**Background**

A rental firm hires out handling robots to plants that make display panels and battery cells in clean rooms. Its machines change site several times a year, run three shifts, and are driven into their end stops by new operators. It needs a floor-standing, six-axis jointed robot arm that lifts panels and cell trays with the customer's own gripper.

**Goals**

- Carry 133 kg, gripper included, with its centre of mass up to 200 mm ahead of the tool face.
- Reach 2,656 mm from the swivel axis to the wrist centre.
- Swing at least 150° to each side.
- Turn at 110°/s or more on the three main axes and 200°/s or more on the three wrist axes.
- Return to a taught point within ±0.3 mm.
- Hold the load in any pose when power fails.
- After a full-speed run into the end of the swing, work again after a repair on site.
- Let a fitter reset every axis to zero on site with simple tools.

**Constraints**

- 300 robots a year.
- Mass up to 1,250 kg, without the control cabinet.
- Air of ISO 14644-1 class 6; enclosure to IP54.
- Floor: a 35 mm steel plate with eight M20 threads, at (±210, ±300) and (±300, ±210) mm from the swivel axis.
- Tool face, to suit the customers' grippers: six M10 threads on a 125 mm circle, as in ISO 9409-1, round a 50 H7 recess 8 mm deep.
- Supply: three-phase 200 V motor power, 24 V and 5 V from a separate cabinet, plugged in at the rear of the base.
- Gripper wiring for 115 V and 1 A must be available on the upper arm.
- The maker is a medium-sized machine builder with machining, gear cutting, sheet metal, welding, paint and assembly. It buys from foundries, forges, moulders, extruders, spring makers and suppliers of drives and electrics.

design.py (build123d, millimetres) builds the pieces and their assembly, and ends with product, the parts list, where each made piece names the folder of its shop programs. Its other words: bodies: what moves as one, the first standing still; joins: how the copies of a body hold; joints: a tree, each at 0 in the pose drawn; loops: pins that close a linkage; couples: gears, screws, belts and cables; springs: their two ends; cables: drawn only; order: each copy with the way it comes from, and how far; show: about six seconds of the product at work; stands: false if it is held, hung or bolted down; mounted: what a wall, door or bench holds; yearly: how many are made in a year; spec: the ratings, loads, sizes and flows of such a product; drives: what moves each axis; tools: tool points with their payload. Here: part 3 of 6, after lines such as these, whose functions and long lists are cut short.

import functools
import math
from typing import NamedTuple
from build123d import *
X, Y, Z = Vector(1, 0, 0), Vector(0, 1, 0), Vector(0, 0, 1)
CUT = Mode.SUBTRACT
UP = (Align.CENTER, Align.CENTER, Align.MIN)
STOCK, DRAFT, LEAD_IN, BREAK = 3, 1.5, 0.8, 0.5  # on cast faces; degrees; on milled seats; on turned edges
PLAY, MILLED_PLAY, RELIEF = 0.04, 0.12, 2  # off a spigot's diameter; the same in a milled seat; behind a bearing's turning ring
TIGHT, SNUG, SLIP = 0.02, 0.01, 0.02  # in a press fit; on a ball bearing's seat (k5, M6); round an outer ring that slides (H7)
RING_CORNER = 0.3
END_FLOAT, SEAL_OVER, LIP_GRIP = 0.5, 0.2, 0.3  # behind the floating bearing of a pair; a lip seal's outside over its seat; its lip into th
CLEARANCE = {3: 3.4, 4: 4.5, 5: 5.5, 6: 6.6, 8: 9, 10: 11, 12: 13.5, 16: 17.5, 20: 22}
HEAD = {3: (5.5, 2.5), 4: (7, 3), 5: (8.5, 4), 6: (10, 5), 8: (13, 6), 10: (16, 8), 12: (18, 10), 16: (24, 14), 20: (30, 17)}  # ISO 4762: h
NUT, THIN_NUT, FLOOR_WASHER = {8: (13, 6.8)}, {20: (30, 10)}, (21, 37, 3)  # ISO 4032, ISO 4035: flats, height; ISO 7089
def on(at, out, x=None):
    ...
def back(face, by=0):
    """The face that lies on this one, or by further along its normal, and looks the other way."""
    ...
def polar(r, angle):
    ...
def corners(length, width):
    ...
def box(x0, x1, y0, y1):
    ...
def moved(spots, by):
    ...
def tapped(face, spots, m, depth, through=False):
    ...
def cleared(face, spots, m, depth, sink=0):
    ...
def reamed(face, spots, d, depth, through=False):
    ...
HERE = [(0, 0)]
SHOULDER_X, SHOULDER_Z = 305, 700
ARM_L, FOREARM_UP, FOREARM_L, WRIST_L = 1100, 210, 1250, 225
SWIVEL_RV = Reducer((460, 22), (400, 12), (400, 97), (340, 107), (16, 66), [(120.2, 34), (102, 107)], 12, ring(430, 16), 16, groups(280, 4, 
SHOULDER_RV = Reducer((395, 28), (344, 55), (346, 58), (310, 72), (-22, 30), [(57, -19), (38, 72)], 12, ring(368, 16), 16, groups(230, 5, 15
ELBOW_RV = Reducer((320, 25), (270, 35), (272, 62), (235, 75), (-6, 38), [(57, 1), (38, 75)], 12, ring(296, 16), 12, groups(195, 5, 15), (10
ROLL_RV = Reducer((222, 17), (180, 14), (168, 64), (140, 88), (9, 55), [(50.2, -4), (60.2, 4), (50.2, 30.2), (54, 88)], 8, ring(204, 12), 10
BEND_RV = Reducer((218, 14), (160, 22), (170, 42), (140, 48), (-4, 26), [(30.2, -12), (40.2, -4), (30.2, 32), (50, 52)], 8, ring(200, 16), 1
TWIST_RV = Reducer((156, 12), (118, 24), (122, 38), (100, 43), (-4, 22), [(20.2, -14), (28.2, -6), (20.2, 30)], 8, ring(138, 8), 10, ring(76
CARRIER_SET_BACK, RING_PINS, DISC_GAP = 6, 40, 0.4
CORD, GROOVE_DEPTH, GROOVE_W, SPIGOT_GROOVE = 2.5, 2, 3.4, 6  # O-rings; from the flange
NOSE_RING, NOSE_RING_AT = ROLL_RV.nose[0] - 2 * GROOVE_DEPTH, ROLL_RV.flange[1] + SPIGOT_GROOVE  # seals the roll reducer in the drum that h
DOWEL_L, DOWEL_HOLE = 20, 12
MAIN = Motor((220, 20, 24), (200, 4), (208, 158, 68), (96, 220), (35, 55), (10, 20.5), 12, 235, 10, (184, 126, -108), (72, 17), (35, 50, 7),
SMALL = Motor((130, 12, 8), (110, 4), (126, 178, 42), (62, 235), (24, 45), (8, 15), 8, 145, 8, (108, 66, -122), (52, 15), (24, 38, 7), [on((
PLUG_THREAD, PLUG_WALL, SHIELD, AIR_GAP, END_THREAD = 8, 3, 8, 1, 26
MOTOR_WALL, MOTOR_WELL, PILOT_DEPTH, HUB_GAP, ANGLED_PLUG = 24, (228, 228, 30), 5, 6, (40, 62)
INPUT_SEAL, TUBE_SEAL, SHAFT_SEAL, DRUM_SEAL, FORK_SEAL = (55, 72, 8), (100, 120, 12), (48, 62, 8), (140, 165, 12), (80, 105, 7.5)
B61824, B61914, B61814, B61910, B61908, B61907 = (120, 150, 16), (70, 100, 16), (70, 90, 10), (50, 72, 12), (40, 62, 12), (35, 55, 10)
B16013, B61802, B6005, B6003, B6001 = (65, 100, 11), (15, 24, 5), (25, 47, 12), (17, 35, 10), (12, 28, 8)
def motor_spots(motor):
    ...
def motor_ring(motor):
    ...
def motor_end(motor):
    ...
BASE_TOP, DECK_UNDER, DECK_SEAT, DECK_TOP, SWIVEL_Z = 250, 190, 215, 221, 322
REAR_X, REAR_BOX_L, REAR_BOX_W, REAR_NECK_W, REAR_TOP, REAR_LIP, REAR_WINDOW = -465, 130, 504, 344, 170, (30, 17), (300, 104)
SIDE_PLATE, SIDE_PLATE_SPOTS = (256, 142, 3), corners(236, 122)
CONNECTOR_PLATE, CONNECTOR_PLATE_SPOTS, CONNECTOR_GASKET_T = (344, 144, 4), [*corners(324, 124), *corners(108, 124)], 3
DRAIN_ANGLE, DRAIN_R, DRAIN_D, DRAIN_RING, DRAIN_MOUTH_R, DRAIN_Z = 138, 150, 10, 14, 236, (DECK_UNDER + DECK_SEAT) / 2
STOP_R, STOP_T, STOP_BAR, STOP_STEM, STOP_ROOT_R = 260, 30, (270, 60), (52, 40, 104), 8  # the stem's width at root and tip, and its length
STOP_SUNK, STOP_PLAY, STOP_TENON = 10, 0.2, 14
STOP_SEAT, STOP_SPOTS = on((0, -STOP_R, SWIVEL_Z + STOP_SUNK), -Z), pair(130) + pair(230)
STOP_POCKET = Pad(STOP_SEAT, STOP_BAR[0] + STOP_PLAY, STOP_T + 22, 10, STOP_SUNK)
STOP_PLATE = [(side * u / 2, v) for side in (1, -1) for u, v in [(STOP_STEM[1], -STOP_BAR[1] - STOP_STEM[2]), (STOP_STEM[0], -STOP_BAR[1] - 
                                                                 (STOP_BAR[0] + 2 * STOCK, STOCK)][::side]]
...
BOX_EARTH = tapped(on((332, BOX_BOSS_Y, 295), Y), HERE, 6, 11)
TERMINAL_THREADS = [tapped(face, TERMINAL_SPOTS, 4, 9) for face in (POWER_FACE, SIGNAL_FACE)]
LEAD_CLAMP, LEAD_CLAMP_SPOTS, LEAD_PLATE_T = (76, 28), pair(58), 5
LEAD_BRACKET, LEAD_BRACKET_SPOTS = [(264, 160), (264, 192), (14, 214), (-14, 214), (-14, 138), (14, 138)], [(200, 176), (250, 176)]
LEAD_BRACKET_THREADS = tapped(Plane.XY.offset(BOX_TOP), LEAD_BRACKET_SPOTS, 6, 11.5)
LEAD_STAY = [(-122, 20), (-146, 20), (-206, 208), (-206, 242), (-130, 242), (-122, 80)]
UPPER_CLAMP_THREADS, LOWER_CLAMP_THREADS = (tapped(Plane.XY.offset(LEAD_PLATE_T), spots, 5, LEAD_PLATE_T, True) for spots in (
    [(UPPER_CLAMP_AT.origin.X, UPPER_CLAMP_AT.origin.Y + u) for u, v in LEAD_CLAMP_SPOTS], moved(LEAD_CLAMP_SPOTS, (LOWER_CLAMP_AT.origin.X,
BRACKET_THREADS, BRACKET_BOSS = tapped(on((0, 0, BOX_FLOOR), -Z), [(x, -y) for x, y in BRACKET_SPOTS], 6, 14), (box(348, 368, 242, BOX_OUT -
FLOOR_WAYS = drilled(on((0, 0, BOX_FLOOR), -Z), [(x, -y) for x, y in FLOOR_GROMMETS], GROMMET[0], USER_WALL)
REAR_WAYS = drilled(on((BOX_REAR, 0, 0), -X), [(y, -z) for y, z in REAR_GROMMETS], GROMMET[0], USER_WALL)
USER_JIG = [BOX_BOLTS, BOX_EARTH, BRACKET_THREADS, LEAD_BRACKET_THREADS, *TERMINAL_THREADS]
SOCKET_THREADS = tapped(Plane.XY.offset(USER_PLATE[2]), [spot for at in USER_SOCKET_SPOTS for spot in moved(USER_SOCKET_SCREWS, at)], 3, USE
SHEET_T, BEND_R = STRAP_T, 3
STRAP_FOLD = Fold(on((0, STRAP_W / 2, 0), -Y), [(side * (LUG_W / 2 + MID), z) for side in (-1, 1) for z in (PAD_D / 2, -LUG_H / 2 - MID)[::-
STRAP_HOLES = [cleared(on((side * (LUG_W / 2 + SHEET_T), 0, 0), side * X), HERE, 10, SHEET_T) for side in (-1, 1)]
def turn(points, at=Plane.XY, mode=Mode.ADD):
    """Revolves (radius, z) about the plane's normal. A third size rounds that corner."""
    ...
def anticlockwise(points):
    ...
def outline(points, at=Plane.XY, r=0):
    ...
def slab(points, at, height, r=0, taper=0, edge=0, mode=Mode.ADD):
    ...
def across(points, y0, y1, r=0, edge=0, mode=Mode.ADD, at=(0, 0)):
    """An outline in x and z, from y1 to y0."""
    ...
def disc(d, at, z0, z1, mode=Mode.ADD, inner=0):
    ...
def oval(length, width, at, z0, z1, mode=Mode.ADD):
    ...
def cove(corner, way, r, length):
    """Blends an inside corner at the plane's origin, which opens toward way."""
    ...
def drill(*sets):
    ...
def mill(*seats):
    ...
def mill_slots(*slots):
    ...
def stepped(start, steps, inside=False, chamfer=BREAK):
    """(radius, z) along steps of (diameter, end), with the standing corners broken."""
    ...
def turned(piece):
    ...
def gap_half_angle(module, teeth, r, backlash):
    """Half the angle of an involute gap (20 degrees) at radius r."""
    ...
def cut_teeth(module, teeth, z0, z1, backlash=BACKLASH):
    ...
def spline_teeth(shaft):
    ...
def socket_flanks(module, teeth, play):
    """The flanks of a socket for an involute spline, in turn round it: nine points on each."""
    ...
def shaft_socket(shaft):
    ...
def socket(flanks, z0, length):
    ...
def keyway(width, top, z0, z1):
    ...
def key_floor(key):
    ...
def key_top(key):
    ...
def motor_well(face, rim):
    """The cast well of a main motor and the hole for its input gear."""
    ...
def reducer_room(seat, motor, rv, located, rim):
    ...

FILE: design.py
@functools.cache
def turret_casting():
    shoulder = on((SHOULDER_X, 0, SHOULDER_Z), Y)
    with BuildPart() as cheek_room:
        across(CHEEK_ROOM, CHEEK_WALL_Y + CHEEK_WALL, 2, 10)
        disc(2 * CHEEK_R - 8, shoulder, -200, 100, CUT)
    with BuildPart() as turret:
        slab(PLATE, Plane.XY.offset(SWIVEL_Z), PLATE_TOP - SWIVEL_Z, 9, DRAFT, 4)
        across(CHEEK_FOOT, CHEEK_WALL_Y, CHEEK_RIM - 3, 12, 8)
        turn(CHEEK, shoulder)
        for rib in (FRONT_RIB, REAR_RIB):
            loft([outline(points, Plane.XY.offset(z), 12) for z, points in rib])
        across(JUNCTION_BOX, JUNCTION_FACE.origin.Y, CHEEK_WALL_Y + 10, 12, 5)
        for lug in CHEEK_LUGS:
            across(lug, *CHEEK_LUG_Y, 6, at=(SHOULDER_X, SHOULDER_Z))
        across(CHEEK_EAR, CHEEK_EAR_Y, CHEEK_LUG_Y[0], 6, 4, at=(SHOULDER_X, SHOULDER_Z))
        add(cheek_room.part, mode=CUT)
        turn(ROOF)
        slab(BRIDGE_BOSS, Plane.XY.offset(ROOF_TOP - 8), BOSS_TOP - ROOF_TOP + 8, 24, DRAFT)
        turn(PEDESTAL, SWIVEL_MOTOR)
        slab(motor_flange(MAIN), SWIVEL_MOTOR.offset(-STOCK), MOTOR_WALL + STOCK - 1, 4)
        with BuildSketch(Plane.XY.offset(SWIVEL_Z - 1)) as hollow:
            add(outline(PLATE_HOLLOW, r=16))
            Circle(238, mode=CUT)
            Rectangle(STOP_BAR[0] + 50, 4 * STOP_R, mode=CUT)
        extrude(hollow.sketch, PLATE_POCKET + 1, mode=CUT)
        turn([(190, -10), (234, -10), (234, 0), (233, STOCK), (190, STOCK)], SWIVEL_SEAT)
        bearing, seal = SUN_BEARING_SEAT.origin.Z - STOCK, TUBE_SEAL_SEAT.origin.Z - STOCK
        turn([(0, 300), (GEAR_ROOM_R, 300), (GEAR_ROOM_R, GEAR_ROOM_TOP - 3), (GEAR_ROOM_R - 3, GEAR_ROOM_TOP), (B61824[1] / 2 - STOCK, GEAR_ROOM_TOP), (B61824[1] / 2 - STOCK, bearing),
              (TUBE_SEAL[1] / 2 - STOCK, bearing), (TUBE_SEAL[1] / 2 - STOCK, seal), (53, seal), (53, 420), (0, 420)], mode=CUT)
        turn(PEDESTAL_ROOM, SWIVEL_MOTOR, CUT)
        motor_well(SHOULDER_MOTOR, 80)
        reducer_room(SHOULDER_SEAT, SHOULDER_MOTOR, SHOULDER_RV, SHOULDER_LOCATED, CHEEK_RIM - SHOULDER_SEAT.origin.Y)
        across(JUNCTION_ROOM, JUNCTION_FACE.origin.Y + JUNCTION_WALL, CHEEK_WALL_Y - 2, 8, mode=CUT)
        across(box(134, 226, 400, 480), CHEEK_WALL_Y - 10, CHEEK_WALL_Y + CHEEK_WALL + 5, 12, mode=CUT)
        slab(corners(*JUNCTION_WINDOW), JUNCTION_FACE.offset(-20), 25, 10, mode=CUT)
        for face in BUSH_FACES:
            disc(CABLE_BUSH[0], face, -JUNCTION_WALL - 4, 1, CUT)
        across(CHEEK_WINDOW, -5, 40, 20, mode=CUT)
        oval(96, 52, CHEEK_SLOT, -40, 30, CUT)
        slab(corners(STOP_POCKET.length - 2 * STOCK, STOP_POCKET.width - 2 * STOCK), STOP_SEAT.offset(STOCK), STOP_SUNK + 1, STOP_POCKET.corner - STOCK, mode=CUT)
    return turret.part


def make_turret():
    with BuildPart() as turret:
        add(turret_casting())
        mill(*TURRET_UNDER_SEATS, STOP_POCKET, *TURRET_TOP_PADS, *TURRET_TOP_SEATS, *TURRET_INNER_SEATS, *TURRET_OUTER_SEATS)
        drill(TURRET_TOOLING, *TURRET_UNDER_HOLES, *TURRET_TOP_HOLES, *TURRET_INNER_HOLES, *TURRET_OUTER_HOLES, *TURRET_JIG)
    return turret.part


def funnel(wall, mode=Mode.ADD):
    sections = []
    for centre, d in BRIDGE_FUNNEL:
        with BuildSketch(on(centre, Z)) as section:
            Circle(d / 2 + wall)
        sections.append(section.sketch)
    loft(sections, mode=mode)


@functools.cache
def bridge_casting():
    near, far = BRIDGE_Y
    with BuildPart() as bridge:
        slab([(x, -(z - 30 * (z == BOSS_TOP))) for x, z in BRIDGE], on((0, near, 0), Y), far - near, 12, 1.1, 6)
        slab(BRIDGE_PANEL, on((0, near + 1, 0), -Y), BRIDGE_STEP + 1, 10, 8)
        x, y, d, high = BRIDGE_CAP
        turn([(0, 812), (d / 2 - 1, 812), (d / 2 - 1, 822 + high - 3), (d / 2 - 4, 822 + high), (0, 822 + high)], on((x, y, 0), Z))
        slab(corners(400, 400), Plane.XY.offset(BOSS_TOP), -60, mode=CUT)
        slab(BRIDGE_FOOT[0], Plane.XY.offset(BOSS_TOP - STOCK), BRIDGE_FOOT[1] + STOCK, 20)
        funnel(BRIDGE_WALL)
        across(BRIDGE_ROOM, near + BRIDGE_WALL, far - BRIDGE_WALL, 6, mode=CUT)
        disc(BRIDGE_ARCH[2], on((BRIDGE_ARCH[0], 0, BRIDGE_ARCH[1]), Y), -60, 100, CUT)
        funnel(0, CUT)
        disc(BRIDGE_FUNNEL[0][1], Plane.XY, BOSS_TOP - STOCK - 1, BOSS_TOP, CUT)
        slab(corners(*HARNESS_CLAMP[:2]), HARNESS_SEAT, near + BRIDGE_WALL - 1 - HARNESS_SEAT.origin.Y, 6)
        for window in BRIDGE_WINDOWS:
            across(window, far - 15, far + 5, 8, mode=CUT)
        slab(BRIDGE_MOUTH, Plane.XY.offset(600), 50, 14, mode=CUT)
    return bridge.part


def make_harness_bridge():
    with BuildPart() as bridge:
        add(bridge_casting())
        mill(BRIDGE_SOLE)
        drill(*BRIDGE_HOLES)
    return bridge.part


def arm_section(row, wall=0):
    """The lower arm's section, or that of the room wall inside it. Both flat faces are crowned for draft."""
    s, y0, flat, half = row
    slope = math.tan(math.radians(1.2))
    lining, corner = ARM_LINING[s] if wall and s in ARM_LINING else (0, 36 - wall)
    y0, y1, flat, half = y0 + wall * 1.05, ARM_OUT - wall, flat - (wall + lining) * 0.47, half - wall - lining
    y0 = max(y0, LOW_HUB[3] + 6) if wall > 10 and s < 500 else max(y0, HIGH_HUB[3] + 6) if wall > 10 and s > 850 else y0
    front, rear = ([(way * flat, y0 + flat * slope), (way * out, y0 + ARM_CHAMFER * (out - flat)), (way * out, y1 - out * slope)] for way, out in ((1, half), (-1, half + ARM_BELLY.get(s, 0))))
    with BuildSketch(Plane.XY.offset(s)) as section:
        Polygon((0, y0), *front, (0, y1), *rear[::-1], align=None)
        for *ends, r in zip(front, rear, (26 - wall, 50 - wall, corner)):
            fillet([section.vertices().sort_by_distance((*end, 0))[0] for end in ends], r)
    return section.sketch


@functools.cache
def arm_loft(wall=0):
    with BuildPart() as body:
        loft([arm_section(row, wall) for row in (ARM_ROWS[1:-1] if wall else ARM_ROWS)])
    return body.part

@functools.cache
def arm_casting():
    hubs = ((LOW_HUB, on((0, 0, 0), Y), LOW_FACE, SHOULDER_RV, ARM_OUTER_SEATS[0]), (HIGH_HUB, on((0, 0, ARM_L), Y), HIGH_FACE, ELBOW_RV, ARM_OUTER_SEATS[1]))
    pivot = on((0, BALANCER_Y, PIVOT_S), Y)
    with BuildPart() as arm:
        for (r, rim, cup, floor), axis, face, rv, bolts in hubs:
            turn([(0, rim), (r - 3, rim), (r, rim + 3), (r, floor + 38), (r - 6, floor + 62), (r - HUB_TAPER, floor + 112), (r - HUB_TAPER - 12, floor + 180), (0, floor + 180)], axis)
        for lug, web_y in zip((LOW_LUG, HIGH_LUG), LUG_WEB_Y):
            slab(corners(LUG_W, LUG_H), on(lug.origin - Y * STRAP_W / 2, Y, lug.x_dir), 135 + STRAP_W / 2, 3)
            slab(corners(LUG_W - 8, 2 * LUG_WEB), on(lug.origin - lug.z_dir * LUG_H / 2 + Y * (web_y - lug.origin.Y), Y, lug.x_dir), 80, 3)
        slab(LUG_GUSSET, on((-LUG_GUSSET_W / 2, 0, 0), X), LUG_GUSSET_W, 3)
        across(ZERO_RIB, ZERO_BOSS.origin.Y, 160, 24, 6)
        across(box(-ELBOW_EAR[0] / 2, ELBOW_EAR[0] / 2, -ELBOW_EAR[1] - 8, ELBOW_EAR[1] / 2), *ELBOW_EAR_Y, 10, at=(ELBOW_ZERO[0], ARM_L + ELBOW_ZERO[1]))
        slab(corners(BUMPER[0] + 4, BUMPER[1] + 4), BUMPER_FACE.offset(-26), 26, 6)
        for face in COVER_FACES:
            slab(corners(COVER_PAD, COVER_PAD), face.offset(-COVER_PAD_T), COVER_PAD_T + STOCK, 10)
        for face in ARM_CLAMP_FACES:
            slab(corners(CLAMP[0] + 4, CLAMP[1] + 4), face.offset(-12), 12 + STOCK, 8)
        add(arm_loft())
        add(arm_loft(ARM_WALL), mode=CUT)
        with BuildPart(mode=CUT):  # the hubs' cups, the open ends and the balancer's way
            for (r, rim, cup, floor), axis, face, rv, bolts in hubs:
                seat, pilot, outer, inner = face.origin.Y, rv.carrier[0] / 2 - STOCK, bolts.d / 2 - 4, bolts.inner / 2 + 4
                turn([(0, floor), (inner, floor), (inner + 1, floor + STOCK), (outer - 1, floor + STOCK), (outer, floor), (cup - 10, floor), (cup, floor + 10), (cup - 4, floor + 52), (cup - HUB_TAPER, floor + 108), (cup - HUB_TAPER, 420), (0, 420)], axis)
                recess = min(rv.flange[0] / 2 + 3, r - HUB_RIM)
                turn([(0, rim - 1), (recess, rim - 1), (recess, seat - HUB_PILOT - 6), (recess - 6, seat - HUB_PILOT), (pilot, seat - HUB_PILOT), (pilot, seat - STOCK), (0, seat - STOCK)], axis)
            for scoop in (LOW_SCOOP, HIGH_SCOOP):
                slab([(y, s) for s, y in scoop], on((-300, 0, 0), X), 600, 30)
            for lean in SHOULDER_RANGE:
                anchor = (Rot(0, -lean, 0) * Pos(0, BALANCER_Y, ANCHOR_R)).position
                turn(CAN_WAY, on(pivot.origin, (anchor - pivot.origin).normalized(), Y))
        with BuildPart():  # bosses that reach into the room
            slab(corners(KEEPER_PAD, KEEPER_PAD), KEEPER_FACE.offset(-20), 20 + STOCK, 10)
            for side, wall in ((-1, HIGH_HUB[3]), (1, ARM_OUT - ARM_WALL)):
                disc(PIVOT_BOSS_D, pivot, side * PIVOT_GAP / 2, wall - BALANCER_Y)
        with BuildPart(mode=CUT):  # windows
            for face in COVER_FACES:
                disc(COVER_WINDOW_D, face, -30, 10)
            slab(corners(COVER_RELIEF, COVER_RELIEF), COVER_FACES[1].offset(-COVER_PAD_T), -ARM_WALL, 8)
            slab(corners(*INNER_WINDOW[1:]), on((0, 130, INNER_WINDOW[0]), Y), 75, 18)
            oval(*FRONT_WINDOW[2:], on((0, FRONT_WINDOW[1], FRONT_WINDOW[0]), X, Z), -220, 220)
    return arm.part


def make_lower_arm():
    with BuildPart() as arm:
        add(arm_casting())
        mill(*ARM_INNER_SEATS, *ARM_OUTER_SEATS, *ARM_INNER_PADS, *ARM_OUTER_PADS)
        mill_slots(*ARM_DOWELS)
        drill(*ARM_TOOLING, *ARM_JIG)
    return arm.part


@functools.cache
def elbow_casting():
    with BuildPart() as elbow:
        turn(BARREL, on((0, 0, 0), Y))
        oval(*BARREL_PAD[:2], on(BARREL_FACE.origin + X * BARREL_PAD_X, -Y, Z), -6, BARREL_PAD[2])
        slab(CASE, FOREARM_AXIS.offset(CASE_X), CASE_FRONT - CASE_X, 16, 0, 10)
        turn([(0, 236), (120, 236), (ROOT_D / 2 - 1, 254), (ROOT_D / 2 - 1, ROOT_X + STOCK), (0, ROOT_X + STOCK)], FOREARM_AXIS)
        for y0, y1 in SIDE_WEB_Y:
            across(SIDE_WEB, y0, y1, 12)
            cove(on((CASE_X, y1, WEB_TOP), -Y), (-1, 1), WEB_COVE, y1 - y0)
        across(GUSSET, SIDE_WEB_Y[0][0], SIDE_WEB_Y[1][1], 6)
        cove(on((CASE_ARCH_X[0], SIDE_WEB_Y[0][0], FOREARM_UP + CASE[0][1]), X), (-1, -1), CASE_ARCH, CASE_ARCH_X[1] - CASE_ARCH_X[0])
        disc(GUSSET_CORE[1], GUSSET_CORE[0], 0, BARREL_RIM, CUT)
        across(BARREL_LUGS[1], *BARREL_LUG_Y, 6)
        for face in WRIST_MOTORS:
            slab(corners(SMALL.flange[0] - 2, SMALL.flange[0] - 2), face.offset(-STOCK), STOCK + 2, 16)
        across(box(220, 268, 250, 348), CASE[0][0] - 4, USER_BOX_Y[0], 8)
        slab(CASE_ROOM, FOREARM_AXIS.offset(CASE_ROOM_X[0]), CASE_ROOM_X[1] - CASE_ROOM_X[0], 12, mode=CUT)
        for boss in CASE_BOSSES:
            across(*boss, 6)
        turn([(0, CASE_ROOM_X[0] - 2), (36, CASE_ROOM_X[0] - 2), (32, REAR_BEARING_X + B6005[2]), (0, REAR_BEARING_X + B6005[2])], FOREARM_AXIS)
        disc(ROOT_SPIGOT[0] - 2 * STOCK, FOREARM_AXIS, CASE_ROOM_X[1] - 5, ROOT_X + 10, CUT)
        for face in WRIST_MOTORS:
            disc(SMALL.pilot[0] - 2 * STOCK, face, -10, MOTOR_WALL + 2, CUT)
        motor_well(ELBOW_MOTOR, 110)
        reducer_room(ELBOW_SEAT, ELBOW_MOTOR, ELBOW_RV, ELBOW_LOCATED, BARREL_RIM - ELBOW_SEAT.origin.Y)
    return elbow.part


def make_elbow_housing():
    with BuildPart() as elbow:
        add(elbow_casting())
        mill(*ELBOW_INNER_SEATS, *ELBOW_OUTER_SEATS, *ELBOW_FRONT_SEATS, *ELBOW_REAR_PADS, *ELBOW_REAR_SEATS)
        drill(*ELBOW_TOOLING, *ELBOW_INNER_HOLES, *ELBOW_OUTER_HOLES, *ELBOW_FRONT_HOLES, *ELBOW_REAR_HOLES, *ELBOW_JIG)
    return elbow.part


@functools.cache
def forearm_casting():
    with BuildPart() as forearm:
        turn(FOREARM)
        disc(ROOT_D, FOREARM_SCREW_SEAT.floor, -1, STOCK, inner=FOREARM_SCREW_SEAT.inner + 1)
        slab(corners(ZERO_BLOCK[0] + 4, ZERO_BLOCK[1] + 4), FOREARM_ZERO.offset(-14), 14, 3)
        turn(FOREARM_ROOM, mode=CUT)
    return forearm.part


def make_forearm():
    with BuildPart() as forearm:
        add(forearm_casting())
        mill(*FOREARM_ROOT_SEATS, FOREARM_SCREW_SEAT, *FOREARM_NOSE_SEATS)
        drill(FOREARM_BOLTS, FOREARM_DOWEL, FOREARM_NOSE_HOLES, *FOREARM_PLUGS, *ROLL_PLUGS, *zero_holes(FOREARM_ZERO))
    return forearm.part


@functools.cache
def wrist_casting():
    root = ROLL_OUT - WRIST_PILOT
    with BuildPart() as wrist:
        turn([(0, root - STOCK), (WRIST_ROOT_D / 2, root - STOCK), (WRIST_ROOT_D / 2, root + WRIST_ROOT_T - 2), (WRIST_ROOT_D / 2 - 2, root + WRIST_ROOT_T), (0, root + WRIST_ROOT_T)], WRIST_AXIS)
        slab(corners(NECK_W, NECK_H), WRIST_AXIS.offset(root + 10), -root - 30, NECK_R)
        disc(2 * HEAD_R, on((0, 0, 0), Y), -HEAD_Y - STOCK, HEAD_FAR_Y + STOCK)
        slab(corners(ZERO_BLOCK[0] + 4, ZERO_BLOCK[1] + 2), WRIST_ZERO.offset(-14), 14, 3)
        Sphere(HEAD_ROOM_R, rotation=(90, 0, 0), mode=CUT)
        disc(HEAD_MOUTH - 2 * STOCK, BEND_FACE, -30, 10, CUT)
        disc(B16013[1] - 2 * STOCK, FORK_BEARING_SEAT, STOCK, 30, CUT)
        disc(FORK_SEAL[1] - 2 * STOCK, FAR_FACE, STOCK - FORK_SEAL[2], 10, CUT)
        disc(BEARING_LEDGE, FORK_BEARING_SEAT, -10, STOCK, CUT)
        core, start, end = SLEEVE_CORE
        neck = B61907[1] / 2 - STOCK - 1
        turn([(0, root - 10), (neck, root - 10), (neck, start - 3), (core / 2, start + 3), (core / 2, end - 3), (neck, end + 3), (neck, -30), (0, -30)], WRIST_AXIS, CUT)
        disc(RAM_WAY, WRIST_AXIS, 30, HEAD_R + 5, CUT)
    return wrist.part


def make_wrist_body():
    with BuildPart() as wrist:
        add(wrist_casting())
        mill(*WRIST_REAR_SEATS, *WRIST_OUTER_SEATS, *WRIST_INNER_SEATS, WRIST_FRONT_SEAT)
        for d, end in WRIST_BORES:
            disc(d, WRIST_AXIS, ROLL_OUT, end, CUT)
        mill_slots(*WRIST_DOWELS)
        drill(*WRIST_REAR_HOLES, *WRIST_OUTER_HOLES, *WRIST_JIG)
    return wrist.part


@functools.cache
def fork_casting():
    centre = on((TRANSFER_X / 2, 0, 0), Y)
    with BuildPart() as fork:
        turn([(0, -STOCK), (BEND_RV.flange[0] / 2, -STOCK), (BEND_RV.flange[0] / 2, 26), (BEND_RV.flange[0] / 2 - 4, -ROUND_Y - FORK_GAP), (0, -ROUND_Y - FORK_GAP)], back(ROUND_FACE))
        oval(TRANSFER_X + 2 * OVAL_R, 2 * OVAL_R, centre, OVAL_GAP, OVAL_TOP + STOCK)
        across(FORK_BRIDGE, -FORK_GAP - 1, OVAL_GAP + 1)
        slab(corners(FORK_W, FORK_H), WRIST_AXIS.offset(141), TWIST_X + STOCK - 141, 14)
        across(box(20, 150, -FORK_H / 2, FORK_H / 2), -FORK_W / 2, -FORK_GAP, 0, 8)
        disc(BEND_RV.nose[0] - 2 * STOCK, back(ROUND_FACE), -10, -ROUND_Y - FORK_GAP + 0.5, CUT)
        oval(TRANSFER_X + 2 * OVAL_ROOM_R, 2 * OVAL_ROOM_R, centre, OVAL_LEDGE, OVAL_TOP + 10, CUT)
        oval(TRANSFER_X + 2 * OVAL_WELL_R, 2 * OVAL_WELL_R, centre, OVAL_FLOOR, OVAL_TOP, CUT)
        disc(2 * FORK_WELL_R, on((0, 0, 0), Y), OVAL_FLOOR, OVAL_TOP, CUT)
        disc(TWIST_CLEAR, TWIST_SEAT, STOCK, 40, CUT)
        for size, end in zip(CARTRIDGES.values(), (-20, -OVAL_FLOOR - 30)):
            disc(size.flange, size.face, -2, STOCK)
            disc(size.d - 2 * STOCK, size.face, end, 10, CUT)
        turn([(0, TRANSFER_X - 12), (20, TRANSFER_X - 12), (27, TRANSFER_X), (27, TWIST_X - TWIST_RV.spigot[1] + 2), (TWIST_RV.spigot[0] / 2 - STOCK, TWIST_X - TWIST_RV.spigot[1] + 2), (TWIST_RV.spigot[0] / 2 - STOCK, 200), (0, 200)], WRIST_AXIS, CUT)
        disc(CARTRIDGES["Cartridge"].d + 2, on((TRANSFER_X, 0, 0), Y), 10, 35, CUT)
    return fork.part


def make_bend_housing():
    with BuildPart() as fork:
        add(fork_casting())
        mill(*FORK_ROUND_SEATS, *FORK_OVAL_PADS, *FORK_OVAL_SEATS, *FORK_FRONT_SEATS)
        drill(FORK_TOOLING, *FORK_ROUND_HOLES, *FORK_OVAL_HOLES, *FORK_FRONT_HOLES, *FORK_JIG)
    return fork.part


@functools.cache
def user_box_casting():
    with BuildPart() as case:
        slab(box(BOX_REAR, BOX_FRONT + STOCK, BOX_IN, BOX_OUT + STOCK), Plane.XY.offset(BOX_FLOOR), BOX_TOP - BOX_FLOOR, 3)
        slab(box(BOX_REAR + USER_WALL, BOX_FRONT - USER_RIM, BOX_IN + USER_WALL, BOX_OUT - USER_RIM), Plane.XY.offset(BOX_FLOOR + USER_WALL), BOX_TOP - BOX_FLOOR - 2 * USER_WALL, 6, mode=CUT)
        for face in USER_FACES:
            slab(corners(*USER_WINDOW), face.offset(STOCK + 1), -USER_RIM - STOCK - 8, 10, mode=CUT)
        for holes in (BOX_EARTH, *TERMINAL_THREADS):
            for place in holes.places:
                disc(BOX_BOSS_D, Plane(place), -USER_WALL - 1, 0)
        for place in LEAD_BRACKET_THREADS.places:
            disc(BOX_BOSS_D, Plane(place), -2 * USER_WALL - 2, -1)
        slab(BRACKET_BOSS[0], Plane.XY.offset(BOX_FLOOR + 1), BRACKET_BOSS[1] - 1, 6)
        drill(FLOOR_WAYS, REAR_WAYS)
    return case.part


def make_user_box():
    with BuildPart() as case:
        add(user_box_casting())
        mill(*USER_PADS)
        drill(*USER_THREADS, *USER_JIG)
    return case.part


def motor_flange(motor):
    half, cut = motor.flange[0] / 2, motor.flange[2]
    return [p for a, b in corners(2, 2) for p in [(a * half, b * (half - cut)), (a * (half - cut), b * half)][:: int(a * b)]]


# ================================================================ turned pieces and gears


def plain_turned(piece, *holes):
    with BuildPart() as part:
        turned(piece)
        if holes:
            drill(*holes)
    return part.part


def key_seat(key):
    oval(key[1], key[0], key_floor(key), 0, key[0], CUT)


def make_cable_tube():
    return plain_turned(CABLE_TUBE)


def make_swivel_gear():
    with BuildPart() as gear:
        turned(SWIVEL_GEAR)
        cut_teeth(SWIVEL_MODULE, SWIVEL_TEETH[1], 0, SWIVEL_GEAR_W)
        drill(SWIVEL_GEAR_BOLTS)
    return gear.part


def pinion(piece, module, teeth, face, motor):
    end = piece.outside[-1][1]
    with BuildPart() as gear:
        turned(piece)
        cut_teeth(module, teeth, end - face, end)
        keyway(motor.key[0], motor.key[1] + KEYWAY_ROOM, HUB_GAP, motor.shaft[1] - CHIP_ROOM)
    return gear.part


def make_swivel_pinion():
    return pinion(SWIVEL_PINION, SWIVEL_MODULE, SWIVEL_TEETH[0], SWIVEL_GEAR_W + 4, MAIN)


def make_roll_pinion():
    return pinion(wrist_pinion(ROLL_PAIR), WRIST_MODULE, ROLL_PAIR[0], GEAR_W + 2, SMALL)


def make_bend_pinion():
    return pinion(wrist_pinion(BEND_PAIR), WRIST_MODULE, BEND_PAIR[0], GEAR_W + 2, SMALL)


def make_twist_pinion():
    return pinion(wrist_pinion(TWIST_PAIR), WRIST_MODULE, TWIST_PAIR[0], GEAR_W + 2, SMALL)


def shaft_gear(piece, stage, shaft):
    with BuildPart() as gear:
        turned(piece)
        cut_teeth(WRIST_MODULE, stage[1], stage[3], stage[3] + GEAR_W)
        socket(shaft_socket(shaft), shaft[2], SOCKETS[shaft])
    return gear.part

def make_roll_gear():
    return shaft_gear(ROLL_GEAR, ROLL_PAIR, ROLL_SHAFT)


def make_bend_gear():
    return shaft_gear(BEND_GEAR, BEND_PAIR, BEND_SHAFT)


def make_twist_gear():
    return shaft_gear(TWIST_GEAR, TWIST_PAIR, TWIST_SHAFT)


def ball_groove(d, z0, z1):
    """A groove with the corners that a ball mill leaves."""
    r = GROOVE_BALL / 2
    with BuildSketch(Plane.XZ) as section:
        with Locations((d / 2 + r, (z0 + z1) / 2)):
            Rectangle(GROOVE_BALL, z1 - z0, align=(Align.MIN, Align.CENTER))
            if z1 - z0 > GROOVE_BALL + 0.1:
                SlotOverall(z1 - z0, GROOVE_BALL, rotation=90)
            else:
                Circle(r)
    revolve(section.sketch, Axis.Z, mode=CUT)


def drive_shaft(shaft, *holes):
    (d, wall), length, spline = shaft[:2], shaft_length(shaft), spline_length(shaft)
    with BuildPart() as part:
        turned(Turned(0, [(d, length)]))
        if wall:
            disc(d - 2 * wall, Plane.XY, 0, length, CUT)
        for groove in shaft_grooves(shaft):
            ball_groove(*groove)
        if holes:
            drill(*holes)
        for z in (0, length - spline):
            cut_teeth(SPLINE_MODULE, spline_teeth(shaft), z, z + spline, SPLINE_PLAY)
    return part.part


def make_roll_shaft():
    return drive_shaft(ROLL_SHAFT)


def make_bend_shaft():
    return drive_shaft(BEND_SHAFT, *STEADY_SEATS)


def make_twist_shaft():
    return drive_shaft(TWIST_SHAFT)


def make_bend_sleeve():
    with BuildPart() as sleeve:
        turned(BEND_SLEEVE)
        socket(shaft_socket(BEND_SHAFT), BEND_SLEEVE.start, SOCKETS[BEND_SHAFT])
        key_seat(SLEEVE_KEY)
    return sleeve.part


def mitre_stub(thread, z0, z1):
    cut_teeth(STUB_MODULE, STUB_TEETH, z0, z1, 0)
    drill(thread)


def make_twist_spindle():
    with BuildPart() as spindle:
        turned(TWIST_SPINDLE)
        socket(shaft_socket(TWIST_SHAFT), TWIST_SPINDLE.start, SOCKETS[TWIST_SHAFT])
        mitre_stub(SPINDLE_THREAD, -STUB[1], -STUB[0])
    return spindle.part


def make_cross_shaft():
    with BuildPart() as shaft:
        turned(CROSS_SHAFT)
        mitre_stub(STUB_THREAD, *STUB)
        key_seat(TRANSFER_KEY)
    return shaft.part


def make_transfer_gear():
    with BuildPart() as gear:
        turned(TRANSFER_GEAR)
        cut_teeth(WRIST_MODULE, TRANSFER_TEETH, *TRANSFER_Y)
        keyway(TRANSFER_KEY[0], key_top(TRANSFER_KEY) + KEYWAY_ROOM, TRANSFER_GEAR.start, TRANSFER_Y[1])
    return gear.part


def make_fork_cartridge():
    return plain_turned(FORK_CARTRIDGE, CARTRIDGE_BOLTS["Fork cartridge"])


def make_cartridge():
    return plain_turned(CARTRIDGE, CARTRIDGE_BOLTS["Cartridge"])


def make_tool_flange():
    with BuildPart() as flange:
        turned(TOOL_FLANGE)
        mill_slots(FLANGE_DOWEL)
        drill(*FLANGE_HOLES)
    return flange.part


def make_roll_drum():
    with BuildPart() as drum:
        turned(ROLL_DRUM)
        mill(DRUM_FLAT)
        drill(DRUM_BOLTS)
    return drum.part


def make_bend_cover():
    return plain_turned(BEND_COVER, BEND_COVER_BOLTS, BEND_COVER_JACKS, BEND_LID_THREADS, *BEND_PLUGS)


# ================================================================ balancer


def tube(d, wall, start, end):
    with BuildPart() as part:
        disc(d, Plane.XY, start, end, inner=d - 2 * wall)
    return part.part


def make_balancer_can():
    return tube(CAN_D, CAN_WALL, CAN_FROM, CAN_TO)


def make_can_liner():
    start, end = LINER_SPAN
    with BuildPart() as liner:
        add(tube(*LINER, start, end))
        slab(box(0, LINER[0], -LINER_SLIT / 2, LINER_SLIT / 2), Plane.XY.offset(start), end - start, mode=CUT)
    return liner.part


def make_spring_guide():
    return tube(*GUIDE, *GUIDE_SPAN)


def make_can_collar():
    return plate(CAN_OUTLINE, COLLAR_T, CAN_CORNER, [(CAN_BORE + 0.4, HERE)], [COLLAR_THREADS])


def make_can_head():
    return plate(CAN_OUTLINE, HEAD_T, CAN_CORNER, [(CLEARANCE[20], HERE)], [CAN_HEAD_BOLTS, CAN_PLUG])


def make_can_foot():
    return plain_turned(CAN_FOOT)


def make_piston():
    return plain_turned(PISTON, PISTON_THREAD, PISTON_VENTS)


def make_balancer_rod():
    with BuildPart() as rod:
        Cylinder(ROD_D / 2, ROD_TO - ROD_FROM, align=UP)
        chamfer(rod.edges().filter_by(GeomType.CIRCLE), ROD_CHAMFER)
    return rod.part


def make_balancer_eye():
    with BuildPart() as eye:
        with BuildSketch(Plane.XY.offset(-EYE[1] / 2)):
            Circle(EYE[0] / 2)
            Rectangle(EYE[2], EYE[0], align=(Align.MIN, Align.CENTER))
            Circle(EYE_BORE / 2, mode=CUT)
        extrude(amount=EYE[1])
        chamfer(eye.edges().filter_by(GeomType.CIRCLE).filter_by(lambda edge: edge.radius < EYE[0] / 2 - 1), LEAD_IN)
        drill(EYE_HOLE)
    return eye.part


def coil(k):
    return tube(*SPRINGS[k][:2], 0, SPRINGS_TO[k] - SPRING_FROM)


def make_outer_spring():
    return coil(0)


def make_inner_spring():
    return coil(1)


def make_pivot_pin():
    return plain_turned(PIVOT_PIN, PULLER_THREAD)


def make_anchor_pin():
    return plain_turned(ANCHOR_PIN, PULLER_THREAD)


# ================================================================ blocks, plates and sheet


def block(size, *holes):
    with BuildPart() as part:
        Box(*size, align=UP)
        drill(*holes)
    return part.part


def make_anchor_foot():
    return block(ANCHOR_FOOT, ANCHOR_FOOT_BOLTS)


def make_zero_post():
    return block(ZERO_POST, *ZERO_POST_HOLES)


def make_zero_block():
    return block(ZERO_BLOCK, *ZERO_BLOCK_HOLES)


def plate(points, thickness, r, cut=(), machined=(), windows=()):
    """A laser-cut plate on z = 0. cut: (diameter, spots); windows: outlines."""
    with BuildPart() as part:
        with BuildSketch():
            add(outline(points, r=r))
            for d, spots in cut:
                with Locations(*spots):
                    Circle(d / 2, mode=CUT)
            for window in windows:
                add(outline(window, r=2), mode=CUT)
        extrude(amount=thickness)
        if machined:
            drill(*machined)
    return part.part


def make_anchor_plate():
    return plate(ANCHOR_PLATE, ANCHOR_T, ANCHOR_CORNER, machined=[ANCHOR_BORE, *ANCHOR_THREADS])


def stop_blank():
    with BuildPart() as blank:
        with BuildSketch() as shape:
            Polygon(*anticlockwise(STOP_PLATE), align=None)
            fillet(shape.vertices().filter_by(lambda corner: abs(corner.X) <= STOP_STEM[0] / 2), STOP_ROOT_R)
        extrude(amount=STOP_T)
    return blank.part


def make_swivel_stop():
    with BuildPart() as stop:
        add(stop_blank())
        mill(STOP_BACK, *STOP_HEAD_SEATS)
        for side in (-1, 1):
            slab(box(side * STOP_BAR[0] / 2, side * STOP_BAR[0], -STOP_TENON, STOCK), Plane.XY, STOP_T, mode=CUT)
        drill(STOP_BOLTS)
    return stop.part


def make_side_plate():
    return plate(corners(*SIDE_PLATE[:2]), SIDE_PLATE[2], 4, [(CLEARANCE[6], SIDE_PLATE_SPOTS)])


def make_connector_plate():
    cut = [(CLEARANCE[6], CONNECTOR_PLATE_SPOTS), (CLEARANCE[3], moved(BOARD_SPOTS, BOARD_AT))]
    return plate(corners(*CONNECTOR_PLATE[:2]), CONNECTOR_PLATE[2], 4, cut, CONNECTOR_PLATE_HOLES, [moved(corners(*CONNECTOR_WINDOW), at) for at in CONNECTOR_AT])


def make_junction_lid():
    return plate(corners(*JUNCTION_LID[:2]), JUNCTION_LID[2], 6, [(CLEARANCE[5], JUNCTION_LID_SPOTS)])


def make_junction_gasket():
    return plate(corners(*JUNCTION_LID[:2]), GASKET_T, 6, [(CLEARANCE[5], JUNCTION_LID_SPOTS)], windows=[corners(*JUNCTION_WINDOW)])


def make_connector_gasket():
    return plate(corners(*CONNECTOR_PLATE[:2]), CONNECTOR_GASKET_T, 4, [(CLEARANCE[6], CONNECTOR_PLATE_SPOTS)], windows=[corners(*REAR_WINDOW)])


def make_user_box_gasket():
    return plate(corners(*USER_PLATE[:2]), GASKET_T, 4, [(CLEARANCE[6], USER_PLATE_SPOTS)], windows=[corners(*USER_WINDOW)])


def make_user_box_cover():
    return plate(corners(*USER_PLATE[:2]), USER_PLATE[2], 4, [(CLEARANCE[6], USER_PLATE_SPOTS)])


def make_socket_plate():
    return plate(corners(*USER_PLATE[:2]), USER_PLATE[2], 4, [(CLEARANCE[6], USER_PLATE_SPOTS), (USER_SOCKET[2] + 0.5, USER_SOCKET_SPOTS)], [SOCKET_THREADS])


def make_tie_plate():
    return plate(TIE_PLATE, TIE_T, 2, [(CLEARANCE[5], TIE_SPOTS), (CLEARANCE[5], [TIE_HOLE])])


def make_arm_cover():
    return plate(corners(*ARM_COVER[:2]), ARM_COVER[2], 8, [(CLEARANCE[6], ARM_COVER_SPOTS)])


def make_pin_keeper():
    return plate(corners(*KEEPER[:2]), KEEPER[2], 6, [(CLEARANCE[6], KEEPER_SPOTS)])


def make_clamp_bracket():
    return plate(BRACKET, BRACKET_T, 6, [(CLEARANCE[6], BRACKET_SPOTS), (CLEARANCE[8], moved([(v, u) for u, v in CLAMP_SPOTS], ELBOW_CLAMP_AT))])


def make_lead_bracket():
    return plate(LEAD_BRACKET, LEAD_PLATE_T, 5, [(CLEARANCE[6], LEAD_BRACKET_SPOTS)], [UPPER_CLAMP_THREADS])


def make_lead_stay():
    return plate(LEAD_STAY, LEAD_PLATE_T, 5, [(CLEARANCE[8], STAY_THREADS.spots)], [LOWER_CLAMP_THREADS])


def oval_sheet(thickness, open_r=0):
    with BuildPart() as part:
        with BuildSketch():
            with Locations((TRANSFER_X / 2, 0)):
                SlotOverall(TRANSFER_X + 2 * OVAL_R, 2 * OVAL_R)
                if open_r:
                    SlotOverall(TRANSFER_X + 2 * open_r, 2 * open_r, mode=CUT)
            with Locations(*OVAL_SPOTS):
                Circle(CLEARANCE[5] / 2, mode=CUT)
            with Locations((BEND_ZERO_X, 0)):
                Circle(CLEARANCE[ZERO_PINS["bend"]] / 2, mode=CUT)
        extrude(amount=thickness)
    return part.part


def make_oval_cover():
    return oval_sheet(OVAL_COVER_T)


def make_oval_gasket():
    return oval_sheet(GASKET_T, OVAL_ROOM_R)


def lid_sheet(thickness, open_d=0):
    with BuildPart() as part:
        with BuildSketch():
            Circle(BEND_LID[0] / 2)
            if open_d:
                Circle(open_d / 2, mode=CUT)
            with Locations(*BEND_LID_SPOTS):
                Circle(CLEARANCE[4] / 2, mode=CUT)
        extrude(amount=thickness)
    return part.part


def make_bend_lid():
    return lid_sheet(BEND_LID[1])


def make_bend_lid_gasket():
    return lid_sheet(GASKET_T, BEND_MOUTH)


def channel(fold):
    with BuildSketch(fold.at) as section:
        with BuildLine():
            FilletPolyline(*fold.line, radius=BEND_R + SHEET_T / 2)
        trace(line_width=SHEET_T)
    extrude(section.sketch, fold.length, dir=fold.at.z_dir)


def make_pad_strap():
    with BuildPart() as strap:
        channel(STRAP_FOLD)
        drill(*STRAP_HOLES)
    return strap.part


def make_battery_board():
    return plate(corners(*BOARD[:2]), BOARD[2], 0, [(BOARD_HOLE, BOARD_SPOTS)])


# ================================================================ bought units


def face_groove(bore, z, at=Plane.XY):
    middle = bore + CORD
    disc(middle + GROOVE_W, at, z - GROOVE_DEPTH, z, CUT, middle - GROOVE_W)


def hexagon(flats, z0, z1, mode=Mode.ADD):
    with BuildSketch(Plane.XY.offset(z0)) as sketch:
        RegularPolygon(flats / 2, 6, major_radius=False)
    extrude(sketch.sketch, z1 - z0, mode=mode)


def motor_layout(motor):
    """Along the shaft: the front bearing's rear, the core's front, the rear bearing's two faces, the brake's disc, the code disc."""
    front, rear = -SHIELD - motor.bearing[1], motor.core[2] - 6
    return front, front - 6, rear, rear - motor.bearing[1], rear - motor.bearing[1] - 8, -motor.body[1] - 20


def plug_thread(motor, k):
    return motor.plugs[k][0] - 2 * PLUG_WALL


def make_motor_frame(motor):
    (width, length, notch), (front, core, rear, behind, brake, code) = motor.body, motor_layout(motor)
    half, room, seat, clear = width / 2, motor.core[0] / 2, motor.bearing[0] / 2, motor.shaft[0] / 2 + 1
    section = [(x * a - y * b, x * b + y * a) for a, b in ((1, 0), (0, 1), (-1, 0), (0, -1)) for x, y in ((half, notch), (notch, notch), (notch, half))]
    with BuildPart() as frame:
        slab(section, Plane.XY.offset(-4), 4 - length, notch / 8, edge=4)
        with BuildSketch(Plane.XY.offset(-motor.flange[1] - 8)) as flutes:
            with PolarLocations(half, 4), GridLocations(0, notch / 2.5, 1, 4):
                Circle(notch / 20)
        extrude(flutes.sketch, rear + motor.flange[1] + 8, mode=CUT)
        with BuildSketch(Plane.XY.offset(rear - 6)) as seam:
            Rectangle(width + 2, width + 2)
            Rectangle(width - 2, width - 2, mode=CUT)
        extrude(seam.sketch, 1.5, mode=CUT)
        with BuildSketch(Plane.XY.offset(-length)) as screw_heads:
            with Locations(*corners(1.5 * notch, 1.5 * notch)):
                Circle(notch / 10)
                RegularPolygon(notch / 18, 6, mode=CUT)
        extrude(screw_heads.sketch, -notch / 12)
        slab(motor_flange(motor), Plane.XY, -motor.flange[1], 4)
        disc(motor.pilot[0] - PLAY, Plane.XY, 0, motor.pilot[1])
        disc(plug_thread(motor, 0), motor.sockets[0], -26, PLUG_THREAD)
        turn([(0, 9), (clear, 9), (clear, -SHIELD), (seat, -SHIELD), (seat, front), (room, front), (room, rear), (seat, rear), (seat, behind), (seat - 3, behind), (seat - 3, behind - 2), (0.8 * room, behind - 2), (0.8 * room, 6 - length), (8, 6 - length), (8, -length), (0, -length)], mode=CUT)
        disc(motor.seal[1], Plane.XY, motor.pilot[1] - motor.seal[2], motor.pilot[1], CUT)
        face_groove(motor_ring(motor), 0)
        drill(cleared(Plane.XY, motor_spots(motor), motor.m, motor.flange[1]))
    return frame.part


def make_motor_stator(motor):
    core, end = motor_layout(motor)[1], motor.core[2]
    outer, inner = motor.core[0] / 2, motor.core[1] / 2
    with BuildPart() as stator:
        turn([(inner, core - 6), (inner + 4, core - 6), (inner + 6, core + 4), (outer - 8, core + 4), (outer - 6, core - 6), (outer, core - 6),
              (outer, end + 6), (outer - 6, end + 6), (outer - 8, end - 4), (inner + 6, end - 4), (inner + 4, end + 6), (inner, end + 6)])
    return stator.part


def make_motor_rotor(motor):
    (d, out), (front, core, rear, behind, brake, code) = motor.shaft, motor_layout(motor)
    steps = [(motor.encoder[0] / 2, code + 2), (12, brake), (0.7 * motor.core[0], brake + 4), (d, rear), (d + 6, motor.core[2] + 6), (motor.core[1] - 2 * AIR_GAP, core - 6), (d + 6, front), (d, 0), (d - PLAY / 2, out)]
    with BuildPart() as rotor:
        turned(Turned(code, steps))
        oval(out - 15, motor.key[0] - PLAY, on((0, 0, out / 2), X, Z), 0, motor.key[1])
        drill(motor_end(motor))
    return rotor.part


def make_motor_bearing(motor):
    return make_sleeve((motor.shaft[0] + PLAY, *motor.bearing))


def make_motor_brake(motor):
    brake = motor_layout(motor)[4]
    with BuildPart() as coil_body:
        disc(0.8 * motor.core[0], Plane.XY, 6 - motor.body[1], brake - 0.3, inner=motor.shaft[0])
        disc(0.62 * motor.core[0], Plane.XY, brake - 8, brake, CUT, 0.46 * motor.core[0])
    return coil_body.part


def make_motor_encoder(motor):
    (d, end), start, code = motor.encoder, -motor.body[1], motor_layout(motor)[5]
    with BuildPart() as cap:
        turn([(0, start), (d / 2, start), (d / 2, 8 - end), (d / 2 - 3, 2 - end), (d / 2 - 8, -end), (0, -end)])
        slab(corners(d, d), Plane.XY.offset(start), -d / 10, d / 5)
        with BuildSketch(Plane.XY.offset(start - d / 10)) as screw_heads:
            with Locations(*corners(0.79 * d, 0.79 * d)):
                Circle(d / 28)
                RegularPolygon(d / 55, 6, mode=CUT)
        extrude(screw_heads.sketch, -d / 24)
        disc(plug_thread(motor, 1), motor.sockets[1], -12, PLUG_THREAD)
        turn([(0, start), (d / 2 - 4, start), (d / 2 - 4, code - 4), (d / 2 - 7, code - 4), (d / 2 - 7, 5 - end), (0, 5 - end)], mode=CUT)
    return cap.part


def make_encoder_board(motor):
    code = motor_layout(motor)[5]
    with BuildPart() as board:
        disc(motor.encoder[0] - 8, Plane.XY, code - 4, code - 2.4)
        slab(corners(10, 10), on((motor.encoder[0] / 5, 0, code - 2.4), Z), 1.6)
    return board.part


def make_motor_plug(motor, k):
    d, length = motor.plugs[k]
    with BuildPart() as plug:
        turned(Turned(0, [(d, 0.3 * length), (0.84 * d, 0.62 * length), (0.92 * d, 0.76 * length), (0.66 * d, length)]))
        disc(plug_thread(motor, k), Plane.XY, 0, PLUG_THREAD, CUT)
    return plug.part


def make_angled_plug():
    (d, length), (high, out) = MAIN.plugs[0], ANGLED_PLUG
    with BuildPart() as plug:
        turned(Turned(0, [(d, 0.3 * length), (0.84 * d, high + 0.44 * d)]))
        turn([(0, 0), *stepped(0, [(0.76 * d, 0.6 * out), (0.84 * d, 0.8 * out), (0.62 * d, out)]), (0, out)], on((0, 0, high + 2), Y))
        disc(plug_thread(MAIN, 0), Plane.XY, 0, PLUG_THREAD, CUT)
    return plug.part


def reducer_layout(rv):
    """The carrier's radius, its bearings' section, a ring pin's radius, the circle of posts and cranks, their width."""
    r = rv.carrier[0] / 2
    return r, round(r / 14, 1), round(r / 36, 1), min(math.hypot(*rv.out_spots[0]), 0.72 * r), round(0.26 * r)


def carrier_holes(rv):
    face, plate_t = Plane.XY.offset(rv.carrier[1]), rv.carrier[1] - rv.discs[1]
    if rv is BEND_RV:
        return cleared(face, rv.out_spots, rv.out_m, rv.carrier[1] + rv.spigot[1] - CARRIER_SET_BACK)
    return tapped(face, rv.out_spots, rv.out_m, min(plate_t - 4, 2 * rv.out_m))


def main_bearings(rv):
    section = reducer_layout(rv)[1]
    return [rv.discs[0] - 1 - 1.5 * section, rv.discs[1] + 1]


def posts_and_cranks(rv, play, mode):
    r, section, pin, circle, width = reducer_layout(rv)
    with PolarLocations(circle, 3):
        Circle(0.4 * width, mode=mode)
    for angle in (60, 180, 300):
        with BuildLine(mode=Mode.PRIVATE) as arc:
            CenterArc((0, 0), circle, angle - 22, 44)
        SlotArc(arc.line.edge(), width + 2 * play, mode=mode)


def make_reducer_case(rv):
    r, section, pin, circle, width = reducer_layout(rv)
    steps = [(rv.spigot[0] - PLAY, 0), rv.flange, (rv.nose[0] - PLAY, rv.nose[1])]
    bore = [(2 * (r + DISC_GAP), rv.nose[1] - rv.seal[1]), (rv.seal[0], rv.nose[1])] if rv.seal else [(2 * (r + DISC_GAP), rv.nose[1])]
    o_rings = [(rv.spigot[0] - 2 * GROOVE_DEPTH, -SPIGOT_GROOVE)] + [(NOSE_RING, NOSE_RING_AT)] * (rv is ROLL_RV)
    with BuildPart() as case:
        turned(Turned(-rv.spigot[1], steps, bore, [(d, z - GROOVE_W / 2, z + GROOVE_W / 2) for d, z in o_rings]))
        with BuildSketch(Plane.XY.offset(rv.discs[0])) as pins:
            with PolarLocations(r + DISC_GAP, RING_PINS):
                Circle(pin)
        extrude(pins.sketch, rv.discs[1] - rv.discs[0])
        drill(cleared(Plane.XY.offset(rv.flange[1]), rv.case_spots, rv.case_m, rv.flange[1]))
        if rv is TWIST_RV:
            mill(NOSE_FLAT)
    return case.part

def make_reducer_carrier(rv):
    r, section, pin, circle, width = reducer_layout(rv)
    rear, (z0, z1), (low, high) = CARRIER_SET_BACK - rv.spigot[1], rv.discs, main_bearings(rv)
    pilot = [(rv.pilot[0] - PLAY, rv.carrier[1] + rv.pilot[1])] if rv.pilot else []
    with BuildPart() as carrier:
        with BuildSketch(Plane.XY.offset(z0 - 1)) as posts:
            posts_and_cranks(rv, 0, Mode.ADD)
        extrude(posts.sketch, z1 - z0 + 2)
        turn([(0, rear), *stepped(rear, [(2 * r, low - 0.1), (2 * (r - section), z0 - DISC_GAP)]), (0, z0 - DISC_GAP)])
        steps = [(2 * (r - section), high + 1.5 * section + 0.1), (2 * r - PLAY, rv.carrier[1]), *pilot]
        turn([(0, z1 + DISC_GAP), *stepped(z1 + DISC_GAP, steps), (0, steps[-1][1])])
        turn([(0, rear), *stepped(rear, rv.bore, True), (0, rv.bore[-1][1])], mode=CUT)
        if rv.face_ring:
            face_groove(rv.face_ring, rv.carrier[1])
        if rv is SWIVEL_RV:
            port, under_bearing = on(Vector(*polar(DRAIN_R, -DRAIN_ANGLE)), Z, Vector(*polar(1, -DRAIN_ANGLE))), high + 1.5 * section
            disc(DRAIN_D, port, z1, rv.carrier[1], CUT)
            slab(box(0, r - DRAIN_R + 1, -DRAIN_D / 2 + 1, DRAIN_D / 2 - 1), port.offset(under_bearing - 4), 7, mode=CUT)
            face_groove(DRAIN_RING, rv.carrier[1], port)
        drill(carrier_holes(rv), reamed(Plane.XY.offset(rv.carrier[1]), [(rv.dowel[1], 0)], rv.dowel[0], DOWEL_L / 2))
    return carrier.part


def make_reducer_disc(rv):
    r, section, pin, circle, width = reducer_layout(rv)
    lobes = RING_PINS - 1
    with BuildPart() as wheel:
        with BuildSketch():
            with BuildLine():
                for k in range(2 * lobes):
                    ThreePointArc(*(polar(r - 1.4 * pin + 0.4 * pin * (j == 1) * (-1) ** k, (k + j / 2) * 180 / lobes) for j in range(3)))
            make_face()
            Circle(rv.bore[0][0] / 2 + 2, mode=CUT)
            posts_and_cranks(rv, 1, CUT)
        extrude(amount=(rv.discs[1] - rv.discs[0] - DISC_GAP) / 2)
    return wheel.part


def make_reducer_bearing(rv):
    r, section = reducer_layout(rv)[:2]
    return make_sleeve((2 * (r - section + PLAY), 2 * (r + DISC_GAP), 1.5 * section))


def make_sun_sleeve():
    return plain_turned(SUN_SLEEVE, SUN_HOLES)


def make_input_gear():
    with BuildPart() as gear:
        turned(INPUT_PINION)
        keyway(MAIN.key[0], MAIN.key[1] + KEYWAY_ROOM, HUB_GAP, MAIN.shaft[1])
    return gear.part


def make_roll_input():
    with BuildPart() as sleeve:
        turned(ROLL_INPUT)
        socket(shaft_socket(ROLL_SHAFT), ROLL_INPUT.inside[0][1], SOCKETS[ROLL_SHAFT])
    return sleeve.part


def make_bend_input():
    with BuildPart() as shaft:
        turned(BEND_INPUT)
        key_seat(BEND_INPUT_KEY)
    return shaft.part


def make_twist_input():
    with BuildPart() as shaft:
        turned(TWIST_INPUT)
        mitre_stub(STUB_THREAD, *STUB)
    return shaft.part


def mitre_gear(mitre):
    """A straight mitre gear with its apex at the origin and its back toward +z."""
    module, teeth, face, rear, hub, bore = mitre
    cone, virtual, root = module * teeth / math.sqrt(2), teeth * math.sqrt(2), 1.25 * module
    toe = 1 - face / cone

    def heel(height, f=1):
        return (cone + height) * f / math.sqrt(2), (cone - height) * f / math.sqrt(2)

    flank = [(h, (cone + h) * gap_half_angle(module, virtual, cone + h, MITRE_PLAY)) for h in (-root, -0.5 * module, 0.3 * module, 1.3 * module)]
    gap = [Vector(heel(h)[0], side * aside, heel(h)[1]) for side in (1, -1) for h, aside in flank[::side]]
    web = heel(-root - 1.5)
    with BuildPart() as gear:
        turn([(bore / 2, heel(-root - 1, toe)[1]), heel(-root - 1, toe), heel(module, toe), heel(module), web, (hub / 2, web[1]), (hub / 2, rear - 1.5), (min(hub, bore + 5) / 2, rear - 1.5), (min(hub, bore + 5) / 2, rear), (bore / 2, rear)])
        tool = loft([Face(Wire.make_polygon([p * f for p in gap])) for f in (toe - 0.03, 1.03)], ruled=True, mode=Mode.PRIVATE)
        add([Rot(0, 0, k * 360 / teeth) * tool for k in range(teeth)], mode=CUT)
    return gear.part


def make_bend_mitre_gear():
    with BuildPart() as gear:
        add(mitre_gear(BIG_MITRE))
        keyway(SLEEVE_KEY[0], key_top(SLEEVE_KEY) + KEYWAY_ROOM, 0, BIG_MITRE[3])
    return gear.part


def make_twist_mitre_gear():
    with BuildPart() as gear:
        add(mitre_gear(SMALL_MITRE))
        disc(SMALL_MITRE[4], Plane.XY, MITRE_FRONT, STUB[1] + BREAK)
        socket(socket_flanks(STUB_MODULE, STUB_TEETH, -SNUG), MITRE_FRONT, STUB[1] + BREAK - MITRE_FRONT)
    return gear.part


# ================================================================ standard parts


def make_sleeve(size):
    """Bore, outside and width; the corners have a bearing's least radius."""
    with BuildPart() as part:
        disc(size[1], Plane.XY, 0, size[2], inner=size[0])
        chamfer(part.edges().filter_by(GeomType.CIRCLE), RING_CORNER)
    return part.part


def raceway(size):
    """A ball bearing's inner ring across its shoulders, and the radii of its ball circle and its balls."""
    section = (size[1] - size[0]) / 2
    return size[0] + 0.64 * section, size[0] / 2 + section / 2, section / 4


def make_inner_ring(size):
    shoulder, circle, ball = raceway(size)
    with BuildPart() as part:
        add(make_sleeve((size[0], shoulder, size[2])))
        with Locations((0, 0, size[2] / 2)):
            Torus(circle, ball + PLAY, mode=CUT)
    return part.part


def make_outer_ring(size):
    shoulder, circle, ball = raceway(size)
    with BuildPart() as part:
        add(make_sleeve((shoulder + 0.1, size[1], size[2])))
        with Locations((0, 0, size[2] / 2)):
            Torus(circle, ball)
    return part.part


def make_lip_seal(size):
    """DIN 3760 A: the air side lies on z = 0."""
    r, room, w = size[0] / 2 - LIP_GRIP, (size[1] + SEAL_OVER - size[0]) / 2 + LIP_GRIP, size[2]
    case = [(0.93, 0), (1, 0.1), (1, 0.9), (0.93, 1), (0.76, 1), (0.72, 0.95), (0.72, 0.28)]
    lip = [(0.3, 0.28), (0.25, 0.42), (0.4, 0.62), (0.36, 0.88), (0.23, 0.95), (0, 0.72), (0.2, 0.28), (0.22, 0)]
    with BuildPart() as seal:
        turn([(r + a * room, b * w) for a, b in case] + [(r + a * w, b * w) for a, b in lip])
    return seal.part


def make_end_cap():
    """A rubber-covered sealing cap: its open side lies on z = 0."""
    d, w = END_CAP
    with BuildPart() as cap:
        turned(Turned(0, [(d + SEAL_OVER, w)], [(d - 5, w - 2), (0, w)]))
    return cap.part


def make_wave_washer():
    """Three waves, with their troughs on z = 0."""
    inner, outer, thick = WAVE_WASHER
    rise, steps = WAVE_ROOM + WAVE_PRESS - WAVE_COUNT * thick, 24
    with BuildPart() as washer:
        for half in (0, steps // 2):
            for k in range(half, half + steps // 2 + 1):
                way, z = Vector(*polar(1, k * 360 / steps)), rise * (1 - math.cos(6 * math.pi * k / steps)) / 2
                with BuildSketch(Plane(way * (inner + outer) / 4 + Z * (z + thick / 2), x_dir=way, z_dir=Z.cross(way))):
                    Rectangle((outer - inner) / 2, thick)
            loft(ruled=True)
    return washer.part


def make_o_ring(bore):
    with BuildPart() as seal:
        Torus((bore + CORD) / 2, CORD / 2)
    return seal.part


@functools.cache
def make_screw(m, length):
    head, flats = HEAD[m]
    tip_chamfer = min(0.6, 0.12 * m)
    with BuildPart() as screw:
        turn([(0, -length), (m / 2 - tip_chamfer, -length), (m / 2, tip_chamfer - length), (m / 2, 0), (head / 2, 0), (head / 2, 0.9 * m), (head / 2 - 0.09 * m, m), (0, m)])
        hexagon(flats, 0.45 * m, m, CUT)
    return screw.part


def make_nut(m, sizes=NUT):
    flats, height = sizes[m]
    with BuildPart() as nut:
        turn([(m / 2, 0), (flats / 2, 0), (0.58 * flats, height / 10), (0.58 * flats, 0.9 * height), (flats / 2, height), (m / 2, height)])
        hexagon(flats, 0, height, Mode.INTERSECT)
    return nut.part


def make_washer(size):
    with BuildPart() as washer:
        disc(size[1], Plane.XY, 0, size[2], inner=size[0])
    return washer.part


def make_dowel(d):
    with BuildPart() as pin:
        Cylinder(d / 2, DOWEL_L, align=UP)
        chamfer(pin.edges().filter_by(GeomType.CIRCLE), d / 10)
    return pin.part


def make_key(key):
    with BuildPart() as part:
        oval(key[1], key[0], Plane.XY, 0, key[0])
        chamfer(part.edges().group_by(Axis.Z)[0] + part.edges().group_by(Axis.Z)[-1], 0.2)
    return part.part


def make_circlip(clip):
    groove, thickness, slot, back_w, lug = clip
    inner = groove / 2
    with BuildPart() as part:
        with BuildSketch():
            with Locations((0, 0.2 * back_w)):
                Circle(inner + 0.8 * back_w)
            with Locations((0, -0.6 * inner)):
                Rectangle(2.8 * lug, inner + lug, align=(Align.CENTER, Align.MAX))
            Circle(inner + lug, mode=Mode.INTERSECT)
            Circle(inner, mode=CUT)
            Rectangle(0.9 * lug, inner + 2 * lug, align=(Align.CENTER, Align.MAX), mode=CUT)
            with Locations(*(polar(inner + lug / 2, -90 + side * 52 * lug / (inner + lug / 2)) for side in (-1, 1))):
                Circle(0.22 * lug, mode=CUT)
        extrude(amount=thickness)
    return part.part


def make_screw_plug(size):
    m, pitch, length, key = size
    with BuildPart() as plug:
        turn([(0, -length), *stepped(-length, [(m, 0)], chamfer=0.6), (0, 0)])
        hexagon(key, -length / 2, 0, CUT)
    return plug.part


def make_standoff():
    with BuildPart() as standoff:
        hexagon(5.5, 0, STANDOFF_L)
        disc(3, Plane.XY, 0, STANDOFF_L, CUT)
    return standoff.part
